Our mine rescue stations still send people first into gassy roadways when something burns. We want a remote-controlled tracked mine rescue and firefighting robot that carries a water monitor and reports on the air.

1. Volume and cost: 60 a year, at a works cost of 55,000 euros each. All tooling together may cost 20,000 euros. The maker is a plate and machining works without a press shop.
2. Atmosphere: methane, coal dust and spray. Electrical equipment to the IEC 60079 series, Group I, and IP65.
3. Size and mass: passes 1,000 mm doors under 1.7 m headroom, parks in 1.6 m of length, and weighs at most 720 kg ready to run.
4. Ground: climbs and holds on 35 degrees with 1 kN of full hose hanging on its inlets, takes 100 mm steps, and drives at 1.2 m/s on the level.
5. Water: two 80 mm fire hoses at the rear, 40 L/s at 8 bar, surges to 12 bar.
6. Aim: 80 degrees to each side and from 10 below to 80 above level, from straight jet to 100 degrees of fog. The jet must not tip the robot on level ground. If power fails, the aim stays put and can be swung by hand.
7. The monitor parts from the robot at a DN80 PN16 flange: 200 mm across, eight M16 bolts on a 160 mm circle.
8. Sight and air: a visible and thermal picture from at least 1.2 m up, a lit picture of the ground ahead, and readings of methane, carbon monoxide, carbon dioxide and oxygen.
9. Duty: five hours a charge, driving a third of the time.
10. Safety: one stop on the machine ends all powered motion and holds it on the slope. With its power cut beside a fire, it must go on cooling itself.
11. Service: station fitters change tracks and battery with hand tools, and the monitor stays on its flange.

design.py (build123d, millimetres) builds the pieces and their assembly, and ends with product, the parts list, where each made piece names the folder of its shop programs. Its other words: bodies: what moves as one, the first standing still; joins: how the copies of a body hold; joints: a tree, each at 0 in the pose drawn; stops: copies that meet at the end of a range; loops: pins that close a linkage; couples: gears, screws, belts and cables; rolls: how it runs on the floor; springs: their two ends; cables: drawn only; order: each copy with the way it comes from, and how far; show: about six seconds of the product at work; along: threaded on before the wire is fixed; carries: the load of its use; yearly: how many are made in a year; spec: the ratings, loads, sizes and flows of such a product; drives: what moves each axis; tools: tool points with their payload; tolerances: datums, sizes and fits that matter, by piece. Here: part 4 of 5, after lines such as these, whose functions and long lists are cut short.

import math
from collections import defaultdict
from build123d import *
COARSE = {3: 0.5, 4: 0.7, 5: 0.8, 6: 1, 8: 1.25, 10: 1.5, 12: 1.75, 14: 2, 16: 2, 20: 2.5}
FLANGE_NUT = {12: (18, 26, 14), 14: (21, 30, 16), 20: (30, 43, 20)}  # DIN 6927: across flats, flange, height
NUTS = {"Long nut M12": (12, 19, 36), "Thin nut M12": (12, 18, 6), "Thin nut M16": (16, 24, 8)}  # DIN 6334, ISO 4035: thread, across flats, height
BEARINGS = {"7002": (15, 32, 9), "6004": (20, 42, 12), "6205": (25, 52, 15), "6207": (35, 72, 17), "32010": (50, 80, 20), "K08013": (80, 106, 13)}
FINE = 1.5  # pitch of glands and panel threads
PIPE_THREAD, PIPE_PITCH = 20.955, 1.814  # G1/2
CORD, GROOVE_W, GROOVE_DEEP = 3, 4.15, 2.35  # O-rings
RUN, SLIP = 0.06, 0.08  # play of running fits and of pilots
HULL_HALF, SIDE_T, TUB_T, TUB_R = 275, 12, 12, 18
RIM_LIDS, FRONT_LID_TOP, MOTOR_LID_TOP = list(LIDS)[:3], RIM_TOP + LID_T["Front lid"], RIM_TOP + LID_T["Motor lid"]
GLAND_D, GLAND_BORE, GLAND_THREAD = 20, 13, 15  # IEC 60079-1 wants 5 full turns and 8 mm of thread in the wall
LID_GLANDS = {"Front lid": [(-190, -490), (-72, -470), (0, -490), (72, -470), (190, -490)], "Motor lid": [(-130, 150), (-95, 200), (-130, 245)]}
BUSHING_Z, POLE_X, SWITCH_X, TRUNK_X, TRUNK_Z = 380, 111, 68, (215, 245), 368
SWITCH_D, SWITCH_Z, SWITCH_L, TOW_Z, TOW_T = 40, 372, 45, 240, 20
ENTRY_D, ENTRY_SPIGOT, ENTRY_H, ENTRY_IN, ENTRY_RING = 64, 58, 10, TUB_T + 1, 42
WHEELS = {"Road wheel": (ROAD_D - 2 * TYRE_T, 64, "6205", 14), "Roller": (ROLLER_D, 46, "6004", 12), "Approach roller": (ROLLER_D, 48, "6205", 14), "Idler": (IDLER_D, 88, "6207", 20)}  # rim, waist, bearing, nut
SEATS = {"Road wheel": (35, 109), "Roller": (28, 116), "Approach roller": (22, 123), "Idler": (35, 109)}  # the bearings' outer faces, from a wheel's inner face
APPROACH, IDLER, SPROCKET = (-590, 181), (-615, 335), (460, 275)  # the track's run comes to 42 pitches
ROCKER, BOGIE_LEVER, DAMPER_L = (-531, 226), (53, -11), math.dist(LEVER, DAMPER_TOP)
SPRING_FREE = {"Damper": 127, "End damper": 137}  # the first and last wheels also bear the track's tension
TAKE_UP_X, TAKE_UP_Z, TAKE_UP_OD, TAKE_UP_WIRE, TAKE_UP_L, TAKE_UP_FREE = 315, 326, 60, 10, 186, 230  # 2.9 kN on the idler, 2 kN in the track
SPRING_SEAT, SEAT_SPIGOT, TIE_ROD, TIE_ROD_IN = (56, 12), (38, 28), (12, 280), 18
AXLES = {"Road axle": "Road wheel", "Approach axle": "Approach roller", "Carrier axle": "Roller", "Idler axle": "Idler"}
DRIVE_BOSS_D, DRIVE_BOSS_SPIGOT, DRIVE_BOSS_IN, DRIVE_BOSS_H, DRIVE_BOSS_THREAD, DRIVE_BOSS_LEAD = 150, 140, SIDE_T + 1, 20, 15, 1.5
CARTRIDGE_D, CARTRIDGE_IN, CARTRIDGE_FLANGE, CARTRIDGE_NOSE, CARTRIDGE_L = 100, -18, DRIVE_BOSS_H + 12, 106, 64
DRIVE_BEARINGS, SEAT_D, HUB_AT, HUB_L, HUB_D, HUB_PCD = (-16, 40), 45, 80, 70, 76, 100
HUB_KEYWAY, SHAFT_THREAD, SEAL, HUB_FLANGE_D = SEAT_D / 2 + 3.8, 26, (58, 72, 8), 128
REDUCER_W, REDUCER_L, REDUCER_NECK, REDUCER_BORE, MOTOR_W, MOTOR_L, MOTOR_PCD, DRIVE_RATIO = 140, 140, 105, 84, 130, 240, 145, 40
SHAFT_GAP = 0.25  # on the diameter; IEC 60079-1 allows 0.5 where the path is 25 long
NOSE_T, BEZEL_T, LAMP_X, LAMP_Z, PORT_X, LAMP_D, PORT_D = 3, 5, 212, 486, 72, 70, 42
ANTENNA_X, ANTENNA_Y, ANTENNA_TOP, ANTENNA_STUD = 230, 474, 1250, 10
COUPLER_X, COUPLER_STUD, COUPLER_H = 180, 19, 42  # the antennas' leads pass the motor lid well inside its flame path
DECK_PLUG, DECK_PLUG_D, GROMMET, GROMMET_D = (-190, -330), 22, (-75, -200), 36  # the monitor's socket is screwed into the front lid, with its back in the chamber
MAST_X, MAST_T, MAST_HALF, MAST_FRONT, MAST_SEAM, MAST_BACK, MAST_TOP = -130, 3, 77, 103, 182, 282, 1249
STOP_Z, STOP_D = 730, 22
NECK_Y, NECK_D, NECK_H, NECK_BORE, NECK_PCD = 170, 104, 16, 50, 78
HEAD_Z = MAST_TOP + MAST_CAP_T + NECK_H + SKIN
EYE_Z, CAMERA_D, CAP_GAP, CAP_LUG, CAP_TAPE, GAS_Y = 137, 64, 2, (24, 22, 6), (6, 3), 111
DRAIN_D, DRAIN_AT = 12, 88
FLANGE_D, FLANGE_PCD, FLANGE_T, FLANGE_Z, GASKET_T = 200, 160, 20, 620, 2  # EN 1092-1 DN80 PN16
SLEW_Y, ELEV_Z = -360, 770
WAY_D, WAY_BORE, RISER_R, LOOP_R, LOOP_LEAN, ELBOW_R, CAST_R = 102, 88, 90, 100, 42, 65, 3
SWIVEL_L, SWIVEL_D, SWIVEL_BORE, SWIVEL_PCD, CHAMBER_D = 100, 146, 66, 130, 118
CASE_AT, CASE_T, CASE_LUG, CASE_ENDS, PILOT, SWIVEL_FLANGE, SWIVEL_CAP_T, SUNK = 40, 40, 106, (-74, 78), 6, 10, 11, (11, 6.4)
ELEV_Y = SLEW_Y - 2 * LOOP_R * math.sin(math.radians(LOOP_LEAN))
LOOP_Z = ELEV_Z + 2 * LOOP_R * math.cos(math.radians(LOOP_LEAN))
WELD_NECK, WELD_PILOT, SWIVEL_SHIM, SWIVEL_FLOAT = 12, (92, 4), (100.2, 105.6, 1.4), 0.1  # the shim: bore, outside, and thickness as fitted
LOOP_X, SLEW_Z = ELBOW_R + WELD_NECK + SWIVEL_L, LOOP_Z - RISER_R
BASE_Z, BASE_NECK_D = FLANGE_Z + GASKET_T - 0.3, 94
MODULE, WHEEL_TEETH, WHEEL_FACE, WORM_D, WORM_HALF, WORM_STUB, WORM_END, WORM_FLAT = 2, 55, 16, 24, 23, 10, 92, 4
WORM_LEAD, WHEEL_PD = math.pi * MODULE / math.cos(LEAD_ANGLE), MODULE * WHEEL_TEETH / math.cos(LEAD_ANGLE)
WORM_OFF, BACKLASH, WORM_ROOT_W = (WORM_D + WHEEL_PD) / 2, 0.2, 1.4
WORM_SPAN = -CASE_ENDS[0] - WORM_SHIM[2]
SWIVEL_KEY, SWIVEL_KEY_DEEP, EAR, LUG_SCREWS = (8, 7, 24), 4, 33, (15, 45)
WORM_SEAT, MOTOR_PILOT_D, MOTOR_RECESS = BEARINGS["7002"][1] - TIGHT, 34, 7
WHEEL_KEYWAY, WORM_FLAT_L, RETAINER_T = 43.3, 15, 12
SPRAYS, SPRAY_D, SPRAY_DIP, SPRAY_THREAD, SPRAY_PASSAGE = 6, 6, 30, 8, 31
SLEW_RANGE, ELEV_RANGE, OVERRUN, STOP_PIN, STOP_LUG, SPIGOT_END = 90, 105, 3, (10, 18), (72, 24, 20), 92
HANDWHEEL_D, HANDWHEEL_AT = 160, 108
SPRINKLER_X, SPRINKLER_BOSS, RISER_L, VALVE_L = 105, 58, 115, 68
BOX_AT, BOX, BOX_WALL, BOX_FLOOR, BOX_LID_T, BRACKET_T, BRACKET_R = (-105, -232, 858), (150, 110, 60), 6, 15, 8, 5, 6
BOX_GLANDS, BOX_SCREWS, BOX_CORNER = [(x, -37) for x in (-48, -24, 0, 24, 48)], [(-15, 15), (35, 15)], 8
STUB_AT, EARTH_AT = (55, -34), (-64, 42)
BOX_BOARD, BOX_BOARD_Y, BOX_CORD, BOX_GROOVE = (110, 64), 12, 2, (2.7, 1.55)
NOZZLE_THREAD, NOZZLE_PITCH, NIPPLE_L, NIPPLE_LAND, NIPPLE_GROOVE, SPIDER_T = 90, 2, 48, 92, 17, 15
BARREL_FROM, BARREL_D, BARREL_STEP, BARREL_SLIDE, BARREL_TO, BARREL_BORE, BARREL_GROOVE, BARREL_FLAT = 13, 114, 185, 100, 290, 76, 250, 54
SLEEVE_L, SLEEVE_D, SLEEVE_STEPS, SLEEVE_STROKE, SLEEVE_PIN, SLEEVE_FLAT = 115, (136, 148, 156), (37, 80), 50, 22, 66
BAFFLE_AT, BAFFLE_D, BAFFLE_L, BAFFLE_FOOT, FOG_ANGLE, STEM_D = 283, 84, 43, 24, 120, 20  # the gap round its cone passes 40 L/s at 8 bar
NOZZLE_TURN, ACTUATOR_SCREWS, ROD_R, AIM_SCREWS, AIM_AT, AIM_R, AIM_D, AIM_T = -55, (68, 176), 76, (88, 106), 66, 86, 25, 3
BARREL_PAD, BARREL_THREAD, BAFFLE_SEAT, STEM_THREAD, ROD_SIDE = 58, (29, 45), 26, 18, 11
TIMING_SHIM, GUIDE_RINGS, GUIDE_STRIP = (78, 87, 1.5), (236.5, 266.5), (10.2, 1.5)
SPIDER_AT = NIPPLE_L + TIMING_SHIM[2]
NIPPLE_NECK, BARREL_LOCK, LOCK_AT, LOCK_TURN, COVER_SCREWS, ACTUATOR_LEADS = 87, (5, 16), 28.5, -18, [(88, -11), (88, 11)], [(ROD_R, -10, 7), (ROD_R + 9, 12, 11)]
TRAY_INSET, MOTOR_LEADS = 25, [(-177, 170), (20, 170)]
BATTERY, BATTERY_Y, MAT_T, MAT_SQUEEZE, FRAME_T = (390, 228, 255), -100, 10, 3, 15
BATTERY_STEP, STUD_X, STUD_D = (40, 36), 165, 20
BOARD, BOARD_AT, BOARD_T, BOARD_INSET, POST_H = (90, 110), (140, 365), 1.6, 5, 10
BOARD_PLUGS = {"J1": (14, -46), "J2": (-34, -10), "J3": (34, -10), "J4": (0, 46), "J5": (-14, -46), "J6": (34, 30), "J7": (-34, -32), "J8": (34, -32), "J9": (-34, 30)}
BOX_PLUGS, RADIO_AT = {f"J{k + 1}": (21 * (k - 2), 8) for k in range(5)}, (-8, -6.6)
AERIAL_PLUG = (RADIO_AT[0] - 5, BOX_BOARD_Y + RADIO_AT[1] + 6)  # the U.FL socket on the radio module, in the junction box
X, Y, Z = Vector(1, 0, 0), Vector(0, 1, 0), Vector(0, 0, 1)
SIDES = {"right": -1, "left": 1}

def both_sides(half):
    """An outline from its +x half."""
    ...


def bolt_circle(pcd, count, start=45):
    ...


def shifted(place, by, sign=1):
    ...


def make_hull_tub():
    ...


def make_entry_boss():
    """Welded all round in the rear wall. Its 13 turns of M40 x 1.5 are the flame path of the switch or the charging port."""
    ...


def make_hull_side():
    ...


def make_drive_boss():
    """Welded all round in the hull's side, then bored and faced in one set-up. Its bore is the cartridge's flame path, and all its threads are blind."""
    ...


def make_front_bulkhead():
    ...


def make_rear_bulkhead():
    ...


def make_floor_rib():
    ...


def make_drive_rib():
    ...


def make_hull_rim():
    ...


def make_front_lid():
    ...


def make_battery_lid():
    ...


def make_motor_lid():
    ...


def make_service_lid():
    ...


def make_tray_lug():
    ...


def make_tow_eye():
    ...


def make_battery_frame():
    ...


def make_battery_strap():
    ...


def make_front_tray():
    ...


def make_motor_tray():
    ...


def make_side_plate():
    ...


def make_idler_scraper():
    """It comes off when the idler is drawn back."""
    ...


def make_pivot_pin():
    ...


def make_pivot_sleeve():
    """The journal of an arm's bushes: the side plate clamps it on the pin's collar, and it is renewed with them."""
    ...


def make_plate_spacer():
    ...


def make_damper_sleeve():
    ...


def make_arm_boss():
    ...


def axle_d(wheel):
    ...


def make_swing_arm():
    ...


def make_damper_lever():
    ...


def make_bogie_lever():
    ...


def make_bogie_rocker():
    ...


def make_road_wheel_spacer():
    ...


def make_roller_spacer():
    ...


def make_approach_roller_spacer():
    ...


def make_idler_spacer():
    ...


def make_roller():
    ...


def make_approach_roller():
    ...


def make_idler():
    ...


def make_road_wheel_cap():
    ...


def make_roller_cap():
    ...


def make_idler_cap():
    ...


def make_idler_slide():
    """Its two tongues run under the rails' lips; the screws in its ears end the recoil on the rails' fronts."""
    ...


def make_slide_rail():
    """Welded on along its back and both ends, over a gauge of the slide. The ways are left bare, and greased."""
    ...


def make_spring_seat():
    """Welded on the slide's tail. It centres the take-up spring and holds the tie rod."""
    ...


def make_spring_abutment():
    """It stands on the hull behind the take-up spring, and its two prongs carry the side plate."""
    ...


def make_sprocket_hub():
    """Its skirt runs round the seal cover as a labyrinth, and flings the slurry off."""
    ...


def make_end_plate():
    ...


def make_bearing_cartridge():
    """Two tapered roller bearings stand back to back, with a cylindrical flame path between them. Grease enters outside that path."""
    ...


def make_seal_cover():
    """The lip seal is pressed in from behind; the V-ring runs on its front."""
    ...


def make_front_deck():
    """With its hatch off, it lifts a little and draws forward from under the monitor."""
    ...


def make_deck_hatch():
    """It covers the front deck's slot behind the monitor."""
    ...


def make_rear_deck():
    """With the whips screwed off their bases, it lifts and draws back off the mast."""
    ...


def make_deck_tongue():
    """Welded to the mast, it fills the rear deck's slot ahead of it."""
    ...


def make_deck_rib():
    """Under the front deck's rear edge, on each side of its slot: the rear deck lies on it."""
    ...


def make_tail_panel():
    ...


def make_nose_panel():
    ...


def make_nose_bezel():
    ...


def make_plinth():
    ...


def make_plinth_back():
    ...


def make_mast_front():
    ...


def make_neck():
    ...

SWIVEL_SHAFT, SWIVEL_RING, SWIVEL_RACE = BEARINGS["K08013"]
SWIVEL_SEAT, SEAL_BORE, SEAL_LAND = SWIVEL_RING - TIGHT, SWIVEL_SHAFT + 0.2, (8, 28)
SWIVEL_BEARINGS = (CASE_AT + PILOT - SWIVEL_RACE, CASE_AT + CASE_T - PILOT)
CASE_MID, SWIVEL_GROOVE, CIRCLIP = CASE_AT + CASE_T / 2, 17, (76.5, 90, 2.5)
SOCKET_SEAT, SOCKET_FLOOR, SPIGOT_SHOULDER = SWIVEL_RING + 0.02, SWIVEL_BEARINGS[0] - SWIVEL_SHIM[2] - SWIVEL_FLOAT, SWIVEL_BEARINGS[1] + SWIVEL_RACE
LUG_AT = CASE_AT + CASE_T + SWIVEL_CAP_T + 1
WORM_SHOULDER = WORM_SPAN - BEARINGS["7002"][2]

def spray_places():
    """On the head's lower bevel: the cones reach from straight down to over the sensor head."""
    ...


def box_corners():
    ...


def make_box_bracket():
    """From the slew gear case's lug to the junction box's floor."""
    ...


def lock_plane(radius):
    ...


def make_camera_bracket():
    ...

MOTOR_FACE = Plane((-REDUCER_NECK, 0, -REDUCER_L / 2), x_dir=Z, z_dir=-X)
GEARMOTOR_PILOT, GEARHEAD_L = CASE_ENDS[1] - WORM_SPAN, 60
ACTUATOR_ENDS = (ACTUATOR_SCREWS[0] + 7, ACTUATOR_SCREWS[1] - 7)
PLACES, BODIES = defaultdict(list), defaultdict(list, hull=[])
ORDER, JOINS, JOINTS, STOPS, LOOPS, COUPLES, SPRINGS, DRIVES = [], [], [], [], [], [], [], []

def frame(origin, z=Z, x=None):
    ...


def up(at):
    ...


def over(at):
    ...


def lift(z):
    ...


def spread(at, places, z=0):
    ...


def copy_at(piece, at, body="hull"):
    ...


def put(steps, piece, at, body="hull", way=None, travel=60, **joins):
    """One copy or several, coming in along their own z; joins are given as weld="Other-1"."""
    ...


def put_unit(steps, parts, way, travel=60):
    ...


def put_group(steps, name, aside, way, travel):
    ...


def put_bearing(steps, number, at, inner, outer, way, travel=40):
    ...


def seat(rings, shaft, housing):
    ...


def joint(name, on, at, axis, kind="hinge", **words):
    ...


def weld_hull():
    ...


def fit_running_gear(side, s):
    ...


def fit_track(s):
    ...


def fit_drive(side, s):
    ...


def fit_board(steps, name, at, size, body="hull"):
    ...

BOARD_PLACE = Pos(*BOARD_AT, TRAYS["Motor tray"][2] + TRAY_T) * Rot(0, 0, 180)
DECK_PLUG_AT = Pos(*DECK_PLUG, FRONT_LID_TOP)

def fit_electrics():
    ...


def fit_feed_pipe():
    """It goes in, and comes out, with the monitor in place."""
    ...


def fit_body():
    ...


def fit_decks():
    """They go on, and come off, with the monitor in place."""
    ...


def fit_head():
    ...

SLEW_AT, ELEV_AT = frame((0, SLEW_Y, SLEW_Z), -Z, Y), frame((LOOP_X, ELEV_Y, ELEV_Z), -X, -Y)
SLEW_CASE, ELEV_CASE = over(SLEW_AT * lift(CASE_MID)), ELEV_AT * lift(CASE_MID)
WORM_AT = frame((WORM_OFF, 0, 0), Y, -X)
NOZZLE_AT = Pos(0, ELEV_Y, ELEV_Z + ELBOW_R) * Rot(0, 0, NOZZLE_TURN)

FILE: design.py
def put_round(steps, screw, flange):
    """A socket's screws, each brought in from the side under the bend and driven with a ball-ended bit."""
    for at in spread(flange, bolt_circle(SWIVEL_PCD, 4)):
        steps.append({"put": [copy_at(screw, at, "turret")], "path": [list(up(at) * 23), list((at.position - flange.position) * 0.4)]})


def put_lugs(steps, piece, at, body, on, low, high):
    """They meet the pin in the swivel's cap a little past each end of the range."""
    beyond = OVERRUN + math.degrees(math.asin((STOP_PIN[0] + STOP_LUG[1]) / SWIVEL_PCD))
    for angle in (low - beyond, high + beyond):
        place = at * lift(LUG_AT) * Rot(0, 0, 180 + angle)
        put(steps, piece, place, body, place.x_axis.direction, weld=on)


def fit_swivel(steps, at, body, spigot, piece, case_at):
    """Cap and gear case are screwed together on the bench and go on the spigot; bearings and worm wheel follow through the case."""
    way, aside = -up(at), []
    case = put(aside, piece, case_at, "turret")
    cap = put(aside, "Swivel cap", at * lift(CASE_AT + CASE_T), "turret")
    put(aside, "Screw M6x16 with thread lock", spread(at, bolt_circle(SWIVEL_PCD, 4), CASE_AT + CASE_T + SWIVEL_CAP_T - SUNK[1]), "turret")
    put(aside, "Stop pin", at * Pos(-SWIVEL_PCD / 2, 0, CASE_AT + CASE_T), "turret", press=cap)
    put_group(steps, piece.lower() + " with cap", aside, way, 100)
    seat(put_bearing(steps, "K08013", at * lift(SWIVEL_BEARINGS[1]), body, "turret", way, 100), spigot, cap)
    place = at * frame((SWIVEL_SHAFT / 2 - SWIVEL_KEY_DEEP, 0, CASE_MID), X, Z)
    key = copy_at("Swivel key", place, body)
    steps.append({"put": [key], "path": [list(up(place) * 8), list(way * 70)]})
    JOINS.append([key, spigot, "press"])  # a P9 keyseat, drawn size on size
    gear = put(steps, "Worm wheel", at * lift(CASE_MID), body, way, 100)
    inner, _ = put_bearing(steps, "K08013", at * lift(SWIVEL_BEARINGS[0]), body, "turret", way)
    JOINS.append([inner, spigot, "press"])
    put(steps, "Circlip", at * lift(SWIVEL_BEARINGS[0] - CIRCLIP[2]), body, way)
    put(steps, "Swivel O-ring", at * lift(SWIVEL_GROOVE + GROOVE_W / 2), body, way)
    put(steps, "Swivel shim", at * lift(SWIVEL_BEARINGS[0] - SWIVEL_SHIM[2]), "turret", way)  # peeled until 0.05 to 0.1 is left over it with the socket screwed up
    return gear, case

def fit_worm(steps, name, case, at, gear, motor, output, screw, grip):
    body, worm_at = name + " worm", at * WORM_AT
    way, aside = up(worm_at), []
    worm = put(steps, "Worm", worm_at, body, travel=160)
    steps[-1].update(lead=WORM_LEAD, at=list(worm_at.position))
    for z, s in ((-WORM_SPAN, -1), (WORM_SHOULDER, 1)):
        seat(put_bearing(steps, "7002", worm_at * lift(z), body, "turret", s * way, 30), worm, case)
    ears, end, face = both_sides([(EAR, 0)]), over(worm_at * lift(CASE_ENDS[0])), worm_at * lift(CASE_ENDS[1])
    put(steps, "Worm shim", worm_at * lift(CASE_ENDS[0]), "turret", -way, 25)  # peeled until the worm floats 0.05 at most
    put(steps, "Worm retainer", end, "turret", travel=25)
    put(steps, "Screw M5x20 with thread lock", spread(end, ears, RETAINER_T), "turret", travel=25)
    drive = put_unit(steps, [(motor, face, "turret"), (output, face, body)], way, 30)
    put(steps, screw, spread(face, ears, grip), "turret", travel=80)
    joint(body, "turret", worm_at.position, way)
    COUPLES.append({"follows": body, "drive": name, "ratio": WHEEL_TEETH if name == "slew" else -WHEEL_TEETH, "between": [worm, gear]})
    DRIVES.append({"joint": name, "by": drive, "rated": 120, "peak": 140, "speed": 9, "brake": False})  # the bridge's current limit sets the peak; the worm locks itself


def fit_monitor():
    base, loop, outlet = [], [], []
    flange = put(base, "Base flange", Pos(0, SLEW_Y, BASE_Z))
    neck = put(base, "Base neck", SLEW_AT, way=Z, weld=flange)
    put_lugs(base, "Stop lug", SLEW_AT, "hull", neck, -SLEW_RANGE, SLEW_RANGE)
    put(ORDER, "Flange gasket", Pos(0, SLEW_Y, FLANGE_Z))
    put_group(ORDER, "monitor base", base, Z, 60)
    for x, y in bolt_circle(FLANGE_PCD, 8, 22.5):
        ORDER.append({"put": [copy_at("Flange bolt", Pos(x, SLEW_Y + y, BASE_Z + FLANGE_T))], "path": [[0, 0, 55], [x, y, 0], [0, 0, 150]]})
    slew_gear, slew_case = fit_swivel(ORDER, SLEW_AT, "hull", neck, "Slew gear case", SLEW_CASE)

    riser = put(loop, "Riser bend", frame((0, SLEW_Y, SLEW_Z), -Y), "turret")
    toward = Vector(0, ELEV_Y - SLEW_Y, ELEV_Z - LOOP_Z).normalized()
    turn = put(loop, "Return bend", frame((LOOP_X, SLEW_Y, LOOP_Z), toward.cross(X), toward), "turret", X, weld=riser)
    for at, bend in ((SLEW_AT, riser), (ELEV_AT, turn)):
        put(loop, "Swivel socket", at, "turret", weld=bend)
    stand = Pos(SPRINKLER_X, SLEW_Y, LOOP_Z + SPRINKLER_BOSS)
    put(loop, "Sprinkler riser", stand, "turret", weld=riser)

    elbow = put(outlet, "Outlet elbow", frame((ELBOW_R, ELEV_Y, ELEV_Z), -Y, Z), "nozzle")
    elev_spigot = put(outlet, "Swivel spigot", ELEV_AT, "nozzle", X, weld=elbow)
    put(outlet, "Nozzle nipple", NOZZLE_AT, "nozzle", weld=elbow)
    put_lugs(outlet, "Elevation lug", ELEV_AT, "nozzle", elev_spigot, 0, ELEV_RANGE)
    elev_gear, elev_case = fit_swivel(outlet, ELEV_AT, "nozzle", elev_spigot, "Elevation gear case", ELEV_CASE)

    loop += [{"group": "outlet", "steps": outlet}, {"put": ["@outlet"], "path": [[-28, 0, 0], [-9, -12, 0], [0, -200, 0]]}]
    put_group(ORDER, "waterway", loop, Z, 60)
    for steps, at in ((loop, ELEV_AT), (ORDER, SLEW_AT)):
        put_round(steps, "Screw M6x20 with thread lock", over(at * lift(CASE_AT - SWIVEL_FLANGE)))
    joint("slew", "hull", (0, SLEW_Y, SLEW_Z - CASE_MID), Z, moves="turret", range=[-SLEW_RANGE, SLEW_RANGE])
    joint("elevation", "turret", ELEV_CASE.position, -X, moves="nozzle", range=[-ELEV_RANGE, 0])
    fit_worm(ORDER, "slew", slew_case, SLEW_CASE, slew_gear, "Slew motor", "Slew motor shaft", "Screw M5x70 with thread lock", GEARHEAD_L)
    fit_worm(ORDER, "elevation", elev_case, ELEV_CASE, elev_gear, "Elevation motor", "Elevation motor shaft", "Screw M5x16 with thread lock", 6)
    hand = SLEW_CASE * WORM_AT * lift(CASE_ENDS[1] + HANDWHEEL_AT)
    handwheel = put(ORDER, "Handwheel", hand, "slew worm")
    put(ORDER, "Handwheel pin", hand * frame((0, -14, -20), Y), "slew worm", travel=30, press=handwheel)  # m6, in a hole reamed through hub and shaft
    lug = ELEV_CASE * Plane.YZ.offset(CASE_LUG).location
    put(ORDER, "Lead socket", lug, "turret")
    put(ORDER, "Screw M5x12 with thread lock", spread(lug, [(x, 0) for x in LUG_SCREWS], 4), "turret")
    put(ORDER, "Sprinkler valve", stand * lift(RISER_L), "turret")
    put(ORDER, "Sprinkler head", stand * lift(RISER_L + VALVE_L), "turret")
    for place in spray_places():
        put(ORDER, "Spray nozzle", stand * lift(RISER_L + VALVE_L) * place, "turret", travel=15)

    box, aside = Pos(*BOX_AT), []
    put(aside, "Junction box", box, "turret")
    put(aside, "Gland M16", [over(at) for at in spread(box, BOX_GLANDS)], "turret")
    put(aside, "Earth screw", box * frame((EARTH_AT[0], -BOX[1] / 2, EARTH_AT[1]), -Y), "turret")
    put(aside, "Box bracket", Pos(), "turret", -Z)
    put(aside, "Button screw M6x12 with thread lock", [over(at) for at in spread(box, BOX_SCREWS, -BRACKET_T)], "turret")
    fit_board(aside, "Monitor board", box * Pos(0, BOX_BOARD_Y, BOX_FLOOR), BOX_BOARD, "turret")
    put(aside, "Junction lid seal", box * lift(BOX[2] - BOX_GROOVE[1] + BOX_CORD / 2), "turret")
    put(aside, "Junction lid", box * lift(BOX[2]), "turret")
    put(aside, "Screw M5x16 with thread lock", spread(box, box_corners(), BOX[2] + BOX_LID_T), "turret")
    put(aside, "Stub antenna", box * Pos(*STUB_AT, BOX[2] + BOX_LID_T), "turret")
    put_group(ORDER, "junction box", aside, Y, 80)
    put(ORDER, "Screw M5x12 with thread lock", [frame((-x, SLEW_Y + CASE_LUG + BRACKET_T, SLEW_Z - CASE_MID), Y) for x in LUG_SCREWS], "turret")


def fit_nozzle():
    at, aside = NOZZLE_AT, []
    put(ORDER, "Nipple O-ring", at * lift(NIPPLE_GROOVE + GROOVE_W / 2), "nozzle")
    put(ORDER, "Timing shim", at * lift(NIPPLE_L), "nozzle")  # peeled, 9 degrees a leaf, until the barrel comes tight with its flats as drawn
    put(aside, "Baffle stem", at * lift(SPIDER_AT + SPIDER_T), "nozzle")
    put(aside, "Baffle spider", at * lift(SPIDER_AT), "nozzle", -Z)
    put(aside, "Screw M10x30 with thread lock", over(at * lift(SPIDER_AT)), "nozzle")
    put_group(ORDER, "stem", aside, Z, 40)
    put(ORDER, "Nozzle barrel", at, "nozzle", travel=280)  # screwed down on the spider, with thread lock
    put(ORDER, "Barrel set screw", at * lock_plane(NIPPLE_NECK / 2 + BARREL_LOCK[1]).location, "nozzle", travel=20)  # on thread sealant
    put(ORDER, "Sleeve O-ring", at * lift(BARREL_GROOVE + GROOVE_W / 2), "nozzle")
    for z in GUIDE_RINGS:
        put(ORDER, "Guide ring", at * lift(z), "nozzle")
    put(ORDER, "Nozzle sleeve", at * lift(BARREL_STEP), "sleeve", travel=120)
    put(ORDER, "Baffle", at * lift(BAFFLE_AT), "nozzle")
    put(ORDER, "Screw M10x40 with thread lock", at * lift(BAFFLE_AT + BAFFLE_SEAT), "nozzle")
    side = at * Rot(0, 0, -90)
    drive = put_unit(ORDER, [("Sleeve actuator", side, "nozzle"), ("Sleeve actuator rod", side, "sleeve")], side.x_axis.direction)
    put(ORDER, "Screw M5x10 with thread lock", [side * frame((BARREL_FLAT + 4, 0, z), X) for z in ACTUATOR_SCREWS], "nozzle")
    put(ORDER, "Button screw M5x8 with thread lock", spread(side, COVER_SCREWS, ACTUATOR_ENDS[1]), "nozzle", travel=12)
    put(ORDER, "Screw M6x25 with thread lock", side * frame((SLEEVE_FLAT + 17, 0, BARREL_STEP + SLEEVE_PIN), X), "sleeve")
    aside = []
    put(aside, "Camera bracket", at, "nozzle")
    put(aside, "Aiming camera", at * Pos(AIM_R, 0, AIM_AT), "nozzle", -Z)
    put(aside, "Ring nut M25", at * Pos(AIM_R, 0, AIM_AT + AIM_T), "nozzle")
    put_group(ORDER, "aiming camera", aside, -Y, 60)
    put(ORDER, "Screw M5x10 with thread lock", [at * frame((BARREL_FLAT + AIM_T, 0, z), X) for z in AIM_SCREWS], "nozzle", travel=15)
    joint("pattern", "nozzle", (at * lift(BARREL_GROOVE)).position, Z, "slide", moves="sleeve", range=[0, SLEEVE_STROKE])
    DRIVES.append({"joint": "pattern", "by": drive, "rated": 500, "peak": 750, "speed": 10, "brake": False})  # drawn back for fog, forward for a jet


weld_hull()
for side_name, side_sign in SIDES.items():
    fit_drive(side_name, side_sign)
    fit_running_gear(side_name, side_sign)
fit_electrics()
fit_body()
fit_monitor()
fit_nozzle()
fit_feed_pipe()
fit_decks()
fit_head()
for side_sign in SIDES.values():
    fit_track(side_sign)


# ================================================================ Cables

def cable(d, *corners, finish="black rubber"):
    """A lead along corners, each turned on a radius; a body's name holds for the corners after it."""
    body, points = "hull", []
    for corner in corners:
        if isinstance(corner, str):
            body = corner
        else:
            points.append((body, Vector(corner)))
    ways = [(b - a).normalized() for (_, a), (_, b) in zip(points, points[1:])]
    through = [(*points[0], ways[0])]
    for (body, at), before, after in zip(points[1:], ways, ways[1:]):
        setback = 3.2 * d * math.tan(math.radians(before.get_angle(after) / 2))
        through += [(body, at - before * setback, before), (body, at + after * setback, after)]
    return {"d": d, "finish": finish, "through": [[body, list(at), list(way)] for body, at, way in [*through, (*points[-1], ways[-1])]]}


def from_plug(name, z):
    at = (BOARD_PLACE * Pos(*BOARD_PLUGS[name], POST_H + BOARD_T)).position
    return at, (at.X, at.Y, z)


def under_deck_plug(x, z):
    at = (DECK_PLUG_AT * Pos(x, 0, -14)).position
    return at, (at.X, at.Y, z)


def through_lid(lid_name, k, first, second):
    return [(*LID_GLANDS[lid_name][k], z) for z in (first, second)]


def from_box(k, z):
    """From the monitor board's plug k, over and down through its gland."""
    (x, y), gland = shifted(BOX_AT, BOX_PLUGS[f"J{k + 1}"]), shifted(BOX_AT, BOX_GLANDS[k])
    board, top = BOX_AT[2] + BOX_FLOOR + POST_H + BOARD_T, BOX_AT[2] + BOX[2] - 8
    return "turret", (x, y + BOX_BOARD_Y, board), (x, y + BOX_BOARD_Y, top), (*gland, top), (*gland, z)


def on_nozzle(x, y, z):
    return (NOZZLE_AT * Pos(x, y, z)).position


def into_actuator(k, z):
    out, across, _ = ACTUATOR_LEADS[k]
    return on_nozzle(across, -out, z), on_nozzle(across, -out, ACTUATOR_ENDS[0])


RED, BLUE = "red rubber", "blue rubber"  # battery plus; intrinsically safe circuits
STEP_Y = [BATTERY_Y + s * (BATTERY[1] / 2 - BATTERY_STEP[0]) for s in (-1, 1)]
STUD_Y = STEP_Y[1] + BATTERY_STEP[0] / 2
LEAD_X = LOOP_X - CASE_MID + 24
MOTOR_CORES = [(9, -6, 6), (9, 6, 6), (9, -6, -6), (6, 6, -6)]  # three phases of 16 mm2, and the lead of encoder and brake: size, and place in the bundle
# 48 V, 150 A (245 A peak): battery, main fuse, main switch, contactor, two servo drivers; back by the minus terminal. Each driver feeds its motor, brake and encoder.
# 48 V, 3 A: from the contactor's input by one auxiliary fuse to the 12 V converter. 48 V, 5 A: from its output by the other to the 24 V converter. Both go back by the battery manager.
# The charging port feeds the battery's protected input.
# 24 V, 10 A: converter to the monitor board, which drives the slew motor, elevation motor and sleeve actuator, holds the sprinkler valve shut and feeds the aiming camera.
# 12 V, 12 A: converter to the control board (contactor coil, radios, head camera, headlights, stop relay, sensor barrier) and to the safety barrier (driving camera, range sensor, speaker).
# The stop button lies in the stop relay's intrinsically safe loop, and the relay's contacts in the contactor's coil circuit. It cuts all five drives: the spring brakes close, the worms lock,
# and the sprinkler opens. The gas sensor hangs on the sensor barrier. CAN joins the boards, drivers and encoders.
CABLES = [
    cable(12, (STUD_X - STUD_D / 2, STUD_Y, BUSHING_Z), (POLE_X, STUD_Y, BUSHING_Z), (POLE_X, 145, BUSHING_Z), finish=RED),
    cable(12, (STUD_D / 2 - STUD_X, STUD_Y, BUSHING_Z), (-POLE_X, STUD_Y, BUSHING_Z), (-POLE_X, 120, BUSHING_Z)),
    cable(12, (105, 205, BUSHING_Z), (105, 222, BUSHING_Z), (SWITCH_X, 259, BUSHING_Z), (SWITCH_X, 515, BUSHING_Z), finish=RED),
    cable(12, (88, 522, SWITCH_Z), (225, 522, SWITCH_Z), (225, 265, BUSHING_Z), (185, 265, BUSHING_Z), finish=RED),
    cable(12, (135, 253, 400), (45, 253, 400), finish=RED),
    cable(12, (135, 278, 404), (105, 278, 404), (62, 278, 422), (-54, 278, 422), (-88, 278, 404), (-105, 278, 404), finish=RED),
    cable(12, (-116, 180, 385), (-116, 220, 385)),
    cable(12, (-96, 150, 391), (-25, 150, 391), (-25, 220, 391)),
    cable(12, (-SWITCH_X, 515, BUSHING_Z), (-SWITCH_X, 260, BUSHING_Z), (-SWITCH_X, 150, 374), (-SWITCH_X, 95, BUSHING_Z), (-SWITCH_X, STEP_Y[1], BUSHING_Z)),  # charging
    *[cable(d, (x + a, 220, 395 - b), (x + a, y + b, 395 - b), (x + a, y + b, SPROCKET[1] + MOTOR_W / 2)) for x, y in MOTOR_LEADS[:1] for d, a, b in MOTOR_CORES],
    *[cable(d, (x + a, 220, 395 - b), (x + a, y + b, 395 - b), (x + a, y + b, SPROCKET[1] + a), (HULL_HALF - DRIVE_BOSS_IN - (REDUCER_L + MOTOR_W) / 2, y + b, SPROCKET[1] + a)) for x, y in MOTOR_LEADS[1:] for d, a, b in MOTOR_CORES],
    *[cable(6, (x, 240, BUSHING_Z), (x, 205, BUSHING_Z), finish=RED) for x in (163, 177)],
    cable(6, (176, 145, BUSHING_Z + 3), (176, 129, BUSHING_Z + 3), (TRUNK_X[0], 100, TRUNK_Z + 3), (TRUNK_X[0], -320, TRUNK_Z + 3), (TRUNK_X[0], -380, 325), (175, -380, 325), finish=RED),
    cable(6, (164, 145, BUSHING_Z - 3), (164, 129, BUSHING_Z - 3), (TRUNK_X[0], 100, TRUNK_Z - 3), (TRUNK_X[0], -308, TRUNK_Z - 3), (120, -308, 318), (-120, -308, 318), (-120, -350, 318), finish=RED),
    cable(8, (0, STEP_Y[0], BUSHING_Z), (0, -337, BUSHING_Z), (0, -337, 345)),  # cell taps and the converters' return
    *[cable(6, (s * 55, -365, 325), (s * 105, -365, 325)) for s in (-1, 1)],
    cable(6, (125, -470, 330), (125, -520, 330), (85, -520, 330)),
    cable(5, (0, -445, 330), (0, -500, 330)),  # battery data
    cable(6, *from_plug("J1", 400), (150, 440, 400), (TRUNK_X[1], 440, 400), (TRUNK_X[1], 200, TRUNK_Z), (TRUNK_X[1], -390, TRUNK_Z), (TRUNK_X[1], -450, 325), (175, -450, 325)),
    cable(6, *from_plug("J7", 398), (135, 387, 398), (-TRUNK_X[0], 387, 398), (-TRUNK_X[0], 200, 398), (-TRUNK_X[0], 100, TRUNK_Z), (-TRUNK_X[0], -450, TRUNK_Z), (-TRUNK_X[0], -520, 335), (-85, -520, 335)),  # headlights and CAN
    cable(6, (-45, 460, 390), (-45, 490, 390), (-TRUNK_X[1], 490, 390), (-TRUNK_X[1], 200, TRUNK_Z), (-TRUNK_X[1], -450, TRUNK_Z), (-TRUNK_X[1], -530, 342), (-85, -530, 342)),  # video
    *[cable(5, *from_plug(plug, z), (x, 378, z), (x, 360, z)) for plug, x, z in (("J2", -150, 407), ("J3", 20, 398))],
    cable(4, *from_plug("J4", 398), (BOARD_AT[0], 290, 398)),
    *[cable(4, *from_plug(plug, top), (x, 422, top), (x, 422, z)) for plug, x, top, z in (("J9", -130, 414, 390), ("J6", 0, 420, 396))],
    *[cable(4, *from_plug(plug, 412), (x, y, 412), (x, y, z)) for plug, x, y, z in (("J5", 160, 450, 394), ("J8", 112, 442, 392))],
    cable(4, (120, 452, 380), (150, 452, 380)),  # the stop relay's supply
    cable(6, (178, 450, 394), (178, 450, 432), *through_lid("Motor lid", 0, 432, STOP_Z), (MAST_X, 130, STOP_Z), finish=BLUE),
    cable(6, (92, 442, 392), (92, 442, 432), *through_lid("Motor lid", 1, 432, 800), (MAST_X, NECK_Y - 3, 1200), (MAST_X, NECK_Y - 3, HEAD_Z + 60), (MAST_X, GAS_Y + 20, HEAD_Z + 60), finish=BLUE),
    cable(6, (-45, 430, 396), (-45, 430, 430), *through_lid("Motor lid", 2, 430, 800), (MAST_X, NECK_Y + 3, 1200), (MAST_X, NECK_Y + 3, HEAD_Z + 30), (MAST_X, 180, HEAD_Z + EYE_Z), (MAST_X, 154, HEAD_Z + EYE_Z)),
    *[cable(6, (x, 448, z), (x, 448, 416), (s * COUPLER_X, ANTENNA_Y, 416), (s * COUPLER_X, ANTENNA_Y, MOTOR_LID_TOP - COUPLER_STUD)) for s, x, z in ((-1, -140, 390), (1, 0, 396))],
    *[cable(5, *[(s * x, ANTENNA_Y, MOTOR_LID_TOP + z) for x, z in ((COUPLER_X, COUPLER_H), (COUPLER_X, 70), (ANTENNA_X - 9, 70))], finish=BLUE) for s in (-1, 1)],
    *[cable(6, (0.4 * x, -520, 355), (0.4 * x, -520, 378), *through_lid("Front lid", k, 412, 496), (to, y, 496), finish=BLUE if abs(to) < LAMP_X else "black rubber")
      for k, ((x, _), (to, y)) in enumerate(zip(LID_GLANDS["Front lid"], ((-LAMP_X, -605), (-PORT_X, -602), (0, -608), (PORT_X, -602), (LAMP_X, -605))))],
    cable(7, *under_deck_plug(5, 410), (-140, -360, 375), (-140, -360, 350)),
    cable(6, *under_deck_plug(-5, 320), (DECK_PLUG[0] - 5, -508, 320), (-85, -508, 320)),  # the monitor's CAN and video
    cable(7, *from_box(0, 650), "hull", (-185, -135, 628), (GROMMET[0], -95, 640), (*GROMMET, 645), (*GROMMET, 500), *[(DECK_PLUG_AT * Pos(0, y, 18)).position for y in (80, 35)]),  # its loop lies loose on the deck, and pays out as the monitor slews
    cable(7, *from_box(1, 810), (-120, -330, 810), (-152, -395, 800), (-150, -410, 665), (-111, -480, 665), (-111, -480, 740)),
    cable(7, *from_box(2, 810), (-90, -440, 818), (-67, -478, 765), "nozzle", *into_actuator(0, -70)),
    cable(7, *from_box(3, 803), (105, -269, 803), (105, -380, 665), (LEAD_X - 24, -613, 665), (LEAD_X, -613, 740), (LEAD_X, -613, 781)),
    cable(7, "turret", (LEAD_X, -613, 815), (LEAD_X, -613, 875), (LEAD_X - 13.5, -583.7, 875)),
    cable(5, *from_box(4, 815), (SPRINKLER_X, -275, 815), (SPRINKLER_X, -290, 1020), (SPRINKLER_X, -320, 1070), (SPRINKLER_X, -320, LOOP_Z + SPRINKLER_BOSS + RISER_L + 10)),
    cable(2, "turret", *[(*shifted(BOX_AT, AERIAL_PLUG), BOX_AT[2] + z) for z in (BOX_FLOOR + POST_H + BOARD_T, 40)],
          *[(*shifted(BOX_AT, STUB_AT), BOX_AT[2] + z) for z in (40, BOX[2])]),  # coax to the outside antenna of the monitor's own remote control
    cable(11, "nozzle", on_nozzle(AIM_R, 0, 0), on_nozzle(AIM_R, 0, -105), (-22, -564, 730), *into_actuator(1, 20), finish="#55575b rubber"),  # the camera's conduit
]


# ================================================================ List of pieces

MILD, STRONG, TOUGH, STAINLESS, BRASS = "mild steel S235", "structural steel S355", "alloy steel 42CrMo4", "stainless steel 304", "brass C360"
YELLOW, BLACK, GREY = "#f5a80c paint", "#1d1d1f paint", "#3a3c42 paint"
DAMPERS = {kind: f"coil-over spring damper {DAMPER_L:.0f} mm with bump stop, 120 N/mm, free length {free}" for kind, free in SPRING_FREE.items()}
REDUCER = f"right-angle planetary reducer, frame {REDUCER_W}, {DRIVE_RATIO}:1, 600 N m (1000 N m peak), hollow output"
DRIVE_MOTOR = "brushless servo motor 48 V 3 kW, 9.5 N m to 3000 rpm, 4000 rpm at most, with encoder, thermistor and 12 N m brake"
SLEW_MOTOR = "flameproof right-angle DC gear motor 24 V 80 W, 7.5 N m at 82 rpm, with absolute encoder and override shaft"
ELEVATION_MOTOR = "flameproof DC gear motor 24 V 80 W, 7.5 N m at 82 rpm, with absolute encoder"
ACTUATOR = "flameproof linear screw actuator 24 V 15 W 500 N, 50 mm, with potentiometer and end switches"
HEADLIGHT, DRIVING_CAMERA = "flameproof LED headlight 12 V 9 W", "flameproof 1080p camera 12 V 3 W"
RANGE_SENSOR, HEAD_CAMERA = "intrinsically safe infrared range sensor 12 V 1 W, 0 to 5 m", "flameproof visible and thermal camera 12 V 6 W"
BEARING_KINDS = [("7002", "sealed angular contact ball", 30), ("6004", "sealed C3 ball", 69), ("6205", "sealed C3 ball", 128), ("6207", "sealed C3 ball", 290),
                 ("32010", "tapered roller", 380), ("K08013", "sealed thin-section four-point contact ball", 330)]


def thread(male, d, pitch, start, end, at=Pos()):
    return {"male": male, "d": d, "pitch": pitch, "from": list((at * lift(start)).position), "to": list((at * lift(end)).position)}


def axle_thread(kind):
    nut, outer = WHEELS[kind][3], SEATS[kind][1]
    return thread(True, nut, COARSE[nut], outer + 3, outer + FLANGE_NUT[nut][2] + 1)


def made(name, material, finish, *threads):
    return {"folder": name.lower().replace(" ", "_"), "material": material, "finish": finish, **({"threads": list(threads)} if threads else {})}


def bought(name, finish=None, grams=None, *threads, **words):
    return {key: value for key, value in {"bought": name, "finish": finish, "grams": grams, "threads": list(threads), **words}.items() if value}


PIECES = {
    **{name: made(name, STRONG, BLACK) for name in ("Hull tub", "Hull side", "Front bulkhead", "Rear bulkhead", "Floor rib", "Drive rib", "Drive boss", "Hull rim", "Front lid", "Battery lid", "Motor lid", "Service lid")},
    **{name: made(name, STRONG, "blackened steel") for name in ("Road wheel spacer", "Roller spacer", "Approach roller spacer", "Idler spacer")},
    **{name: made(name, MILD, BLACK) for name in ("Tray lug", "Tow eye", "Battery frame", "Idler scraper", "End plate", "Nose panel", "Neck", "Box bracket", "Camera bracket")},
    **{name: made(name, MILD, "zinc steel") for name in ("Battery strap", "Front tray", "Motor tray", "Damper sleeve")},
    **{name: made(name, STRONG, BLACK) for name in ("Side plate", "Swing arm", "Damper lever", "Bogie lever", "Bogie rocker", "Arm boss", "Slide rail", "Spring seat", "Spring abutment", "Pivot pin", "Plate spacer")},
    **{name: made(name, STRONG, BLACK) for name in ("Road wheel", "Roller", "Approach roller", "Idler", "Junction box", "Junction lid")},  # light alloy would strike sparks from rusty steel
    **{name: made(name, MILD, GREY) for name in ("Road wheel cap", "Roller cap", "Idler cap")},
    **{name: made(name, "steel C45", BLACK) for name in ("Sprocket hub", "Bearing cartridge")},
    **{name: made(name, MILD, YELLOW) for name in ("Front deck", "Rear deck", "Deck tongue", "Deck rib", "Deck hatch", "Tail panel", "Plinth", "Plinth back", "Nose bezel")},
    **{name: made(name, MILD, YELLOW) for name in ("Mast front", "Mast back", "Mast foot", "Mast cap", "Head shell", "Head face", "Head chin", "Head ledge", "Head back", "Sensor shelf", "Cap lug")},
    **{name: made(name, MILD, GREY) for name in ("Right vent", "Left vent", "Scoop floor", "Jaw vent", "Head cap")},
    **{name: made(name, STAINLESS, "stainless steel") for name in ("Feed pipe", "Feed flange", "Elbow flange", "Pipe flange", "Stand foot", "Stand cheek", "Pipe saddle", "Inlet wye", "Baffle spider", "Baffle stem", "Seal cover", "Pivot sleeve")},
    **{name: made(name, STAINLESS, YELLOW) for name in ("Riser bend", "Return bend", "Outlet elbow", "Base flange", "Base neck", "Stop lug", "Elevation lug", "Swivel spigot", "Swivel socket", "Swivel cap")},
    **{name: made(name, BRASS, BLACK) for name in ("Nozzle sleeve", "Baffle")},  # lowered, the nozzle leads the robot: brass strikes no spark
    "Slew gear case": made("Gear case", STRONG, BLACK),
    "Elevation gear case": made("Gear case", STRONG, YELLOW),
    "Sprocket": made("Sprocket", "wear steel 450 HB", BLACK),
    "Sprocket shaft": made("Sprocket shaft", TOUGH, "blackened steel"),
    "Seal sleeve": made("Seal sleeve", "stainless steel 420", "stainless steel"),
    "Worm": made("Worm", TOUGH, "nickel"),
    "Worm retainer": made("Worm retainer", STRONG, YELLOW),
    **{name: made(name, TOUGH, BLACK) for name in ("Damper pin", "Idler slide")},
    "Entry boss": made("Entry boss", STRONG, BLACK, thread(False, SWITCH_D, FINE, ENTRY_H - GROOVE_DEEP, -ENTRY_IN)),
    "Tyre": made("Tyre", "rubber CR", "black rubber"),
    "Battery mat": made("Battery mat", "foam", "black rubber"),
    "Control board": made("Control board", "FR4", "green plastic"),
    "Monitor board": made("Monitor board", "FR4", "green plastic"),
    **{name: made(name, TOUGH, BLACK, axle_thread(kind)) for name, kind in AXLES.items()},
    "Nozzle nipple": made("Nozzle nipple", STAINLESS, YELLOW, thread(True, NOZZLE_THREAD, NOZZLE_PITCH, 31, NIPPLE_L)),
    "Nozzle barrel": made("Nozzle barrel", BRASS, BLACK, thread(False, NOZZLE_THREAD, NOZZLE_PITCH, *BARREL_THREAD)),
    "Sprinkler riser": made("Sprinkler riser", STAINLESS, YELLOW, thread(True, PIPE_THREAD, PIPE_PITCH, RISER_L + 3, RISER_L + 14)),
    "Sprinkler head": made("Sprinkler head", BRASS, BLACK, thread(True, PIPE_THREAD, PIPE_PITCH, -3, -14)),
    "Track": bought("flame-retardant rubber track 150 x 72 x 42 with steel cores", "black rubber", 21000, material="rubber"),
    "Pivot bush": bought("flanged bronze bush 25 x 30 x 24", "bronze", 48, material="phosphor bronze"),
    "Pivot O-ring": bought("ORING 34x3", material="rubber NBR"),
    "Grease nipple": bought("grease nipple DIN 71412 B M6", "stainless steel", 7, thread(True, 6, COARSE[6], 0, -5)),
    **{kind + " tube": bought(name, BLACK, 620) for kind, name in DAMPERS.items()},
    **{kind + " rod": bought(name, "chrome", 260) for kind, name in DAMPERS.items()},
    **{kind + " spring": bought(name, BLACK, 600, material="spring steel") for kind, name in DAMPERS.items()},
    "Clevis pin": bought("hardened grooved clevis pin 10 x 28", "zinc steel", 21),
    "E-clip": bought("DIN6799 8"),
    "Locknut M12": bought("DIN 6927 flange locknut M12", "zinc steel", 22, thread(False, 12, COARSE[12], 0, FLANGE_NUT[12][2])),
    "Locknut M14": bought("DIN 6927 flange locknut M14", "zinc steel", 34, thread(False, 14, COARSE[14], 0, FLANGE_NUT[14][2])),
    "Locknut M20": bought("DIN 6927 flange locknut M20", "zinc steel", 85, thread(False, 20, COARSE[20], 0, FLANGE_NUT[20][2])),
    "Take-up spring": bought(f"compression spring DIN 2098 {TAKE_UP_WIRE} x {TAKE_UP_OD - TAKE_UP_WIRE} x {TAKE_UP_FREE}, ends ground, 65 N/mm, free length {TAKE_UP_FREE}", BLACK, 1400, material="spring steel"),
    "Tie rod with thread lock": bought("stud bolt DIN 976 M12 x 280", "stainless steel", 200, thread(True, TIE_ROD[0], COARSE[TIE_ROD[0]], 0, TIE_ROD[1])),
    "Long nut M12": bought("coupling nut DIN 6334 M12", "zinc steel", 60, thread(False, 12, COARSE[12], 0, NUTS["Long nut M12"][2])),
    "Thin nut M12": bought("ISO4035 M12", "zinc steel"),
    "Thin nut M16": bought("ISO4035 M16", "zinc steel"),
    "Flange bolt": bought("ISO4017 M16x40", YELLOW),
    "Button screw M6x12 with thread lock": bought("ISO7380 M6x12", "stainless steel"),
    "Button screw M5x8 with thread lock": bought("ISO7380 M5x8", "stainless steel"),
    "Earth screw": bought("ISO7380 M5x6", "stainless steel"),
    "Barrel set screw": bought("ISO4026 M5x16", "stainless steel"),
    "Recoil screw": bought("ISO4026 M16x60", "zinc steel"),
    "Clinch nut": bought("CLINCH M5"),
    "Reducer case": bought(REDUCER, "aluminium", 16500, *[thread(False, 8, COARSE[8], 0, -18, MOTOR_FACE.location * Pos(*p)) for p in bolt_circle(MOTOR_PCD, 4)]),
    "Reducer output": bought(REDUCER, "steel", 2000),
    "Reducer input": bought(REDUCER, "steel", 600),
    "Drive motor": bought(DRIVE_MOTOR, BLACK, 9000),
    "Drive rotor": bought(DRIVE_MOTOR, "steel", 4500),
    "Shaft seal": bought("rotary shaft seal DIN 3760 58 x 72 x 8", "black rubber", 20, material="rubber NBR"),
    "Cartridge O-ring": bought("ORING 95x3", material="rubber NBR"),
    "V-ring": bought("V-ring VA-60", "black rubber", 7, material="rubber NBR"),
    "Screw M10x150 with thread lock": bought("ISO4762 M10x150", "zinc steel"),
    "Bearing shim": bought("laminated shim 50 x 58 x 2.5, peels by 0.05", "steel", 8),
    "Worm shim": bought("laminated shim 26 x 32 x 3, peels by 0.05", "steel", 4),
    "Swivel shim": bought("laminated shim 100 x 106 x 2.5, peels by 0.05", "stainless steel", 10),
    "Timing shim": bought("laminated shim 78 x 87 x 2.5, peels by 0.05", "stainless steel", 14),
    "Worm wheel": bought(f"throated worm wheel CuSn12, module {MODULE}, {WHEEL_TEETH} teeth, single start, right hand, bore {SWIVEL_SHAFT} with keyway", "bronze", 830, material="phosphor bronze"),
    "Drive key": bought("parallel key DIN 6885 A 14 x 9 x 63", "steel", 59),
    "Swivel key": bought("parallel key DIN 6885 A 8 x 7 x 24", "stainless steel", 10),
    "Battery": bought("LiFePO4 battery 48 V 100 Ah with cell protection and thermistors", "#2b4f86 paint", 42000),
    "Servo driver": bought("brushless servo driver 48 V 75 A, 120 A peak, CAN, with brake output", "aluminium", 950),
    "Main fuse": bought("fuse 200 A 80 V DC in its holder", "black plastic", 140),
    "Auxiliary fuse": bought("two fuses 10 A 80 V DC in their holder", "black plastic", 90),
    "Minus terminal": bought("power terminal block 250 A", "blue plastic", 150),
    "Contactor": bought("sealed DC contactor 250 A with precharge, coil 12 V", "black plastic", 380),
    "Data radio": bought("data radio module 12 V 2 W with antenna socket", "aluminium", 160),
    "Video radio": bought("video radio module 12 V 8 W with Ethernet switch and antenna socket", "aluminium", 220),
    "Battery manager": bought("battery management unit, 15 cells, RS485 and CAN", "aluminium", 550),
    "Converter 24 V": bought("DC/DC converter 48 V to 24 V 240 W, fused", "aluminium", 560),
    "Converter 12 V": bought("DC/DC converter 48 V to 12 V 150 W, fused", "aluminium", 480),
    "Safety barrier": bought("Zener barrier and terminal block, 8 channels 12 V", "blue plastic", 420),
    "Stop relay": bought("emergency stop safety relay 12 V with an intrinsically safe input [Ex ia Ma] I, contacts 3 A", "blue plastic", 90),
    "Sensor barrier": bought("Zener barrier [Ex ia Ma] I for 12 V and CAN", "blue plastic", 80),
    "Breather": bought("flameproof sintered breather M20 x 1.5, IP66", "stainless steel", 90, thread(True, GLAND_D, FINE, 0, -14)),
    "Entry O-ring": bought("ORING 42x3", material="rubber EPDM"),
    "Speaker": bought("intrinsically safe speaker with microphone 12 V 3 W", "black plastic", 220),
    "Gas sensor": bought("intrinsically safe mine air sensor 12 V 1 W, IP65 behind a PTFE membrane: CH4, CO, CO2, O2, temperature, humidity, pressure", "stainless steel", 450),
    "Board post": bought("hexagon spacer M3 x 10, male and female", "brass", 2, thread(True, 3, COARSE[3], 0, -6), thread(False, 3, COARSE[3], POST_H, POST_H - 7)),
    "Gland M20": bought("flameproof potted cable gland M20 x 1.5", "nickel", 60, thread(True, GLAND_D, FINE, 0, -GLAND_THREAD)),
    "Gland M16": bought("flameproof cable gland M16 x 1.5", BLACK, 40, thread(True, 16, FINE, 0, -GLAND_THREAD)),
    "Deck plug": bought("flameproof panel connector with right-angle plug, 6 poles, 24 V 10 A", BLACK, 110, thread(True, DECK_PLUG_D, FINE, 0, -14)),
    "Main switch": bought("flameproof battery isolator switch 48 V 250 A", "red paint", 450, thread(True, SWITCH_D, FINE, 0, -SWITCH_L)),
    "Charging port": bought("flameproof charging socket 60 V 40 A with cap", "stainless steel", 400, thread(True, SWITCH_D, FINE, 0, -SWITCH_L)),
    "Stop button": bought("emergency stop button 22 mm, two break contacts 24 V 3 A", "#c01818 plastic", 60, thread(True, STOP_D, FINE, 0, -30)),
    "Headlight": bought(HEADLIGHT, "stainless steel", 520, thread(True, LAMP_D, FINE, 0, -44)),
    "Headlight lens": bought(HEADLIGHT, "#c9ccd6 plastic", 35, material="glass"),
    "Driving camera": bought(DRIVING_CAMERA, "stainless steel", 260, thread(True, PORT_D, FINE, 0, -52)),
    "Driving camera window": bought(DRIVING_CAMERA, "#1c2528 plastic", 8, material="glass"),
    "Range sensor": bought(RANGE_SENSOR, BLACK, 220, thread(True, PORT_D, FINE, 0, -52)),
    "Range sensor window": bought(RANGE_SENSOR, "#d5d8dc plastic", 7, material="glass"),
    "Head camera": bought(HEAD_CAMERA, "stainless steel", 900, thread(True, CAMERA_D, FINE, 0, -96)),
    "Head camera window": bought(HEAD_CAMERA, "#10151a plastic", 20, material="glass"),
    "Data antenna": bought("whip antenna 433 MHz on an M10 base with coax lead", "#8d8f93 paint", 300, thread(True, 10, COARSE[10], 0, -ANTENNA_STUD)),
    "Video antenna": bought("whip antenna 580 MHz on an M10 base with coax lead", "#8d8f93 paint", 300, thread(True, 10, COARSE[10], 0, -ANTENNA_STUD)),
    "Antenna coupler": bought("flameproof antenna coupler M20 x 1.5 with RF isolator, Ex db [ia Ma] I", "stainless steel", 120, thread(True, GLAND_D, FINE, 0, -COUPLER_STUD)),
    "Stub antenna": bought("stub antenna on a potted M6 base with RF isolator", "black plastic", 10, thread(True, 6, COARSE[6], 0, -BOX_LID_T)),
    "Feed elbow": bought("butt-weld elbow DN80, 90 degrees, short radius", "stainless steel", 770, material=STAINLESS),
    "Drain cock": bought("drain cock M12 x 1.5, PN16", "stainless steel", 40, thread(True, DRAIN_D, FINE, 0, -7)),
    "Spray nozzle": bought("full-cone spray nozzle M6, 120 degrees, 3 L/min at 8 bar", "blackened steel", 3, thread(True, SPRAY_D, COARSE[SPRAY_D], 0, -6)),
    "Guide ring": bought("PTFE guide strip 10 x 1.5, cut for a bore of 100", "#6b5a48 plastic", 10, flexible=True),
    "Hose coupling": bought("weld-on male coupling for 80 mm fire hose, with non-return flap", "stainless steel", 1450, material=STAINLESS),
    "Flange gasket": bought("full-face gasket EN 1514-1 DN80 PN16", "black rubber", 24, material="rubber EPDM"),
    "Cap tape": bought("self-adhesive closed-cell EPDM foam tape 6 x 3, 0.9 m", "black rubber", 3, material="foam"),
    "Grommet": bought(f"split cable grommet for a {GROMMET_D} hole in 2 mm sheet, bore 8", "black rubber", 12, material="rubber EPDM"),
    "Feed O-ring": bought("ORING 90x3", material="rubber EPDM"),
    "Circlip": bought("circlip DIN 471 80 x 2.5", "stainless steel", 30, material="stainless spring steel 301", flexible=True),
    "Front lid seal": bought("O-ring cord 3 mm, spliced to a ring of 1535 mm", "black rubber", 12, material="rubber EPDM"),
    "Battery lid seal": bought("O-ring cord 3 mm, spliced to a ring of 1470 mm", "black rubber", 12, material="rubber EPDM"),
    "Motor lid seal": bought("O-ring cord 3 mm, spliced to a ring of 1835 mm", "black rubber", 15, material="rubber EPDM"),
    "Service lid seal": bought("O-ring cord 3 mm, spliced to a ring of 895 mm", "black rubber", 7, material="rubber EPDM"),
    "Junction lid seal": bought("O-ring cord 2 mm, spliced to a ring of 450 mm", "black rubber", 2, material="rubber EPDM"),
    "Swivel O-ring": bought("ORING 75x3", material="rubber EPDM"),
    "Nipple O-ring": bought("ORING 87x3", material="rubber EPDM"),
    "Sleeve O-ring": bought("ORING 95x3", material="rubber EPDM"),
    "Slew motor": bought(SLEW_MOTOR, BLACK, 2300),
    "Slew motor shaft": bought(SLEW_MOTOR, "blackened steel", 180),
    "Elevation motor": bought(ELEVATION_MOTOR, BLACK, 1200),
    "Elevation motor shaft": bought(ELEVATION_MOTOR, "steel", 110),

    "Handwheel": bought("spoked handwheel DIN 950 160 x 14", BLACK, 1100, material="cast iron"),
    "Handwheel pin": bought("ISO2338 4x28", "stainless steel"),
    "Stop pin": bought("ISO2338 10x18", "stainless steel"),
    "Lead socket": bought("flameproof cable connector 24 V 5 A on a foot", "stainless steel", 120),
    "Sprinkler valve": bought("flameproof solenoid valve G1/2 24 V 8 W, normally open", BLACK, 650, thread(False, PIPE_THREAD, PIPE_PITCH, 0, 17), thread(False, PIPE_THREAD, PIPE_PITCH, VALVE_L, VALVE_L - 17)),
    "Sleeve actuator": bought(ACTUATOR, BLACK, 720, *[thread(False, 5, COARSE[5], 0, -10, Pos(*p, ACTUATOR_ENDS[1])) for p in COVER_SCREWS]),
    "Sleeve actuator rod": bought(ACTUATOR, "stainless steel", 110),
    "Aiming camera": bought("flameproof aiming camera 24 V 3 W", "stainless steel", 300, thread(True, AIM_D, FINE, 0, 10)),
    **{f"Screw M{d}x{length} with thread lock": bought(f"ISO4762 M{d}x{length}", "stainless steel") for d, length in [(3, 6), (5, 10), (5, 12), (5, 16), (5, 20), (5, 70), (6, 12), (6, 16), (6, 20), (6, 25), (8, 12), (8, 16), (8, 20), (8, 25), (10, 20), (10, 25), (10, 30), (10, 40), (12, 30)]},
    **{f"Ring nut M{d}": bought(f"knurled ring nut M{d} x {FINE}", "stainless steel", d, thread(False, d, FINE, 0, 6)) for d in (STOP_D, AIM_D, SWITCH_D, PORT_D, CAMERA_D, LAMP_D)},
    **{f"Bearing {number} {ring} ring": bought(f"{kind} bearing {number}", "steel", round(grams * share)) for number, kind, grams in BEARING_KINDS for ring, share in (("inner", 0.27), ("outer", 0.73))},
}


def seats(size, d, *heights, more=()):
    return {"general": "ISO 2768-mK", "features": [*[{"at": [0, d / 2, z], "size": size, "ra": 0.8} for z in heights], *more]}


TOLERANCES = {
    **{name: seats("JS6", BEARINGS[number][1], SEATS[name][0] + 5, SEATS[name][1] - 5) for name, (_, _, number, _) in WHEELS.items()},
    **{name: seats("h7", axle_d(kind), SEATS[kind][0] + 5) for name, kind in AXLES.items()},
    "Bearing cartridge": seats("JS6", BEARINGS["32010"][1], *[z + 10 for z in DRIVE_BEARINGS],
                               more=[{"at": [0, (BEARINGS["32010"][0] + SHAFT_GAP) / 2, DRIVE_BEARINGS[1] - 10], "size": "H8", "position": 0.05, "ra": 3.2},
                                     {"at": [0, (CARTRIDGE_D - SLIP) / 2, 0], "size": "h8", "ra": 1.6}]),
    "Drive boss": {"general": "ISO 2768-mK", "features": [{"at": [0, CARTRIDGE_D / 2, 0], "size": "H8", "ra": 1.6}]},
    "Seal sleeve": {"general": "ISO 2768-mK", "features": [{"at": [0, SEAL[0] / 2, 6], "size": "h8", "ra": 0.4}]},
    **{name: {"general": "ISO 2768-mK", "datums": [[CASE_LUG - 10, 0, -CASE_T / 2], [-CHAMBER_D / 2, 0, 0]],
              "features": [{"at": [-CHAMBER_D / 2, 0, 0], "size": "H8"}, {"at": [WORM_OFF + WORM_SEAT / 2, -WORM_SHOULDER - 4, 0], "size": "JS7", "position": 0.05, "ra": 0.8}]}
       for name in ("Slew gear case", "Elevation gear case")},
    "Sprocket shaft": seats("js6", BEARINGS["32010"][0], 0),
    "Swivel socket": seats("JS7", SOCKET_SEAT, SWIVEL_BEARINGS[0] + 5),
    "Swivel cap": seats("JS6", SWIVEL_SEAT, 2),
    **{name: seats("js6", SWIVEL_SHAFT, CASE_MID) for name in ("Base neck", "Swivel spigot")},
    "Worm": seats("js6", BEARINGS["7002"][0], *[s * (WORM_SHOULDER + 4) for s in (-1, 1)]),
}


def copies(name, piece):
    return [place * piece for place in PLACES[name]]


if __name__ == "__main__":
    assembly = Compound(children=[
        *copies("Hull tub", make_hull_tub()),  # Hull tub
        *copies("Hull side", make_hull_side()),  # Hull side
        *copies("Front bulkhead", make_front_bulkhead()),  # Front bulkhead
        *copies("Rear bulkhead", make_rear_bulkhead()),  # Rear bulkhead
        *copies("Floor rib", make_floor_rib()),  # Floor rib
        *copies("Drive rib", make_drive_rib()),  # Drive rib
        *copies("Entry boss", make_entry_boss()),  # Entry boss
        *copies("Drive boss", make_drive_boss()),  # Drive boss
        *copies("Hull rim", make_hull_rim()),  # Hull rim
        *copies("Front lid", make_front_lid()),  # Front lid
        *copies("Battery lid", make_battery_lid()),  # Battery lid
        *copies("Motor lid", make_motor_lid()),  # Motor lid
        *copies("Service lid", make_service_lid()),  # Service lid
        *copies("Road wheel spacer", make_road_wheel_spacer()),  # Road wheel spacer
        *copies("Roller spacer", make_roller_spacer()),  # Roller spacer
        *copies("Approach roller spacer", make_approach_roller_spacer()),  # Approach roller spacer
        *copies("Idler spacer", make_idler_spacer()),  # Idler spacer
        *copies("Tray lug", make_tray_lug()),  # Tray lug
        *copies("Tow eye", make_tow_eye()),  # Tow eye
        *copies("Battery frame", make_battery_frame()),  # Battery frame
        *copies("Slide rail", make_slide_rail()),  # Slide rail
        *copies("Spring seat", make_spring_seat()),  # Spring seat
        *copies("Spring abutment", make_spring_abutment()),  # Spring abutment
        *copies("Idler scraper", make_idler_scraper()),  # Idler scraper
        *copies("Nose panel", make_nose_panel()),  # Nose panel
        *copies("Neck", make_neck()),  # Neck
        *copies("Box bracket", make_box_bracket()),  # Box bracket
        *copies("Camera bracket", make_camera_bracket()),  # Camera bracket
        *copies("Battery strap", make_battery_strap()),  # Battery strap
        *copies("Front tray", make_front_tray()),  # Front tray
        *copies("Motor tray", make_motor_tray()),  # Motor tray
        *copies("End plate", make_end_plate()),  # End plate
        *copies("Damper sleeve", make_damper_sleeve()),  # Damper sleeve
        *copies("Side plate", make_side_plate()),  # Side plate
        *copies("Swing arm", make_swing_arm()),  # Swing arm
        *copies("Damper lever", make_damper_lever()),  # Damper lever
        *copies("Bogie lever", make_bogie_lever()),  # Bogie lever
        *copies("Bogie rocker", make_bogie_rocker()),  # Bogie rocker
        *copies("Arm boss", make_arm_boss()),  # Arm boss
        *copies("Idler slide", make_idler_slide()),  # Idler slide
        *copies("Pivot pin", make_pivot_pin()),  # Pivot pin
        *copies("Pivot sleeve", make_pivot_sleeve()),  # Pivot sleeve
        *copies("Plate spacer", make_plate_spacer()),  # Plate spacer
        *copies("Roller", make_roller()),  # Roller
        *copies("Approach roller", make_approach_roller()),  # Approach roller
        *copies("Idler", make_idler()),  # Idler
        *copies("Road wheel cap", make_road_wheel_cap()),  # Road wheel cap
        *copies("Roller cap", make_roller_cap()),  # Roller cap
        *copies("Idler cap", make_idler_cap()),  # Idler cap
        *copies("Sprocket hub", make_sprocket_hub()),  # Sprocket hub
        *copies("Bearing cartridge", make_bearing_cartridge()),  # Bearing cartridge
        *copies("Seal cover", make_seal_cover()),  # Seal cover
        *copies("Front deck", make_front_deck()),  # Front deck
        *copies("Rear deck", make_rear_deck()),  # Rear deck
        *copies("Deck tongue", make_deck_tongue()),  # Deck tongue
        *copies("Deck rib", make_deck_rib()),  # Deck rib
        *copies("Tail panel", make_tail_panel()),  # Tail panel
        *copies("Plinth", make_plinth()),  # Plinth
        *copies("Plinth back", make_plinth_back()),  # Plinth back
        *copies("Deck hatch", make_deck_hatch()),  # Deck hatch
        *copies("Nose bezel", make_nose_bezel()),  # Nose bezel
        *copies("Mast front", make_mast_front()),  # Mast front
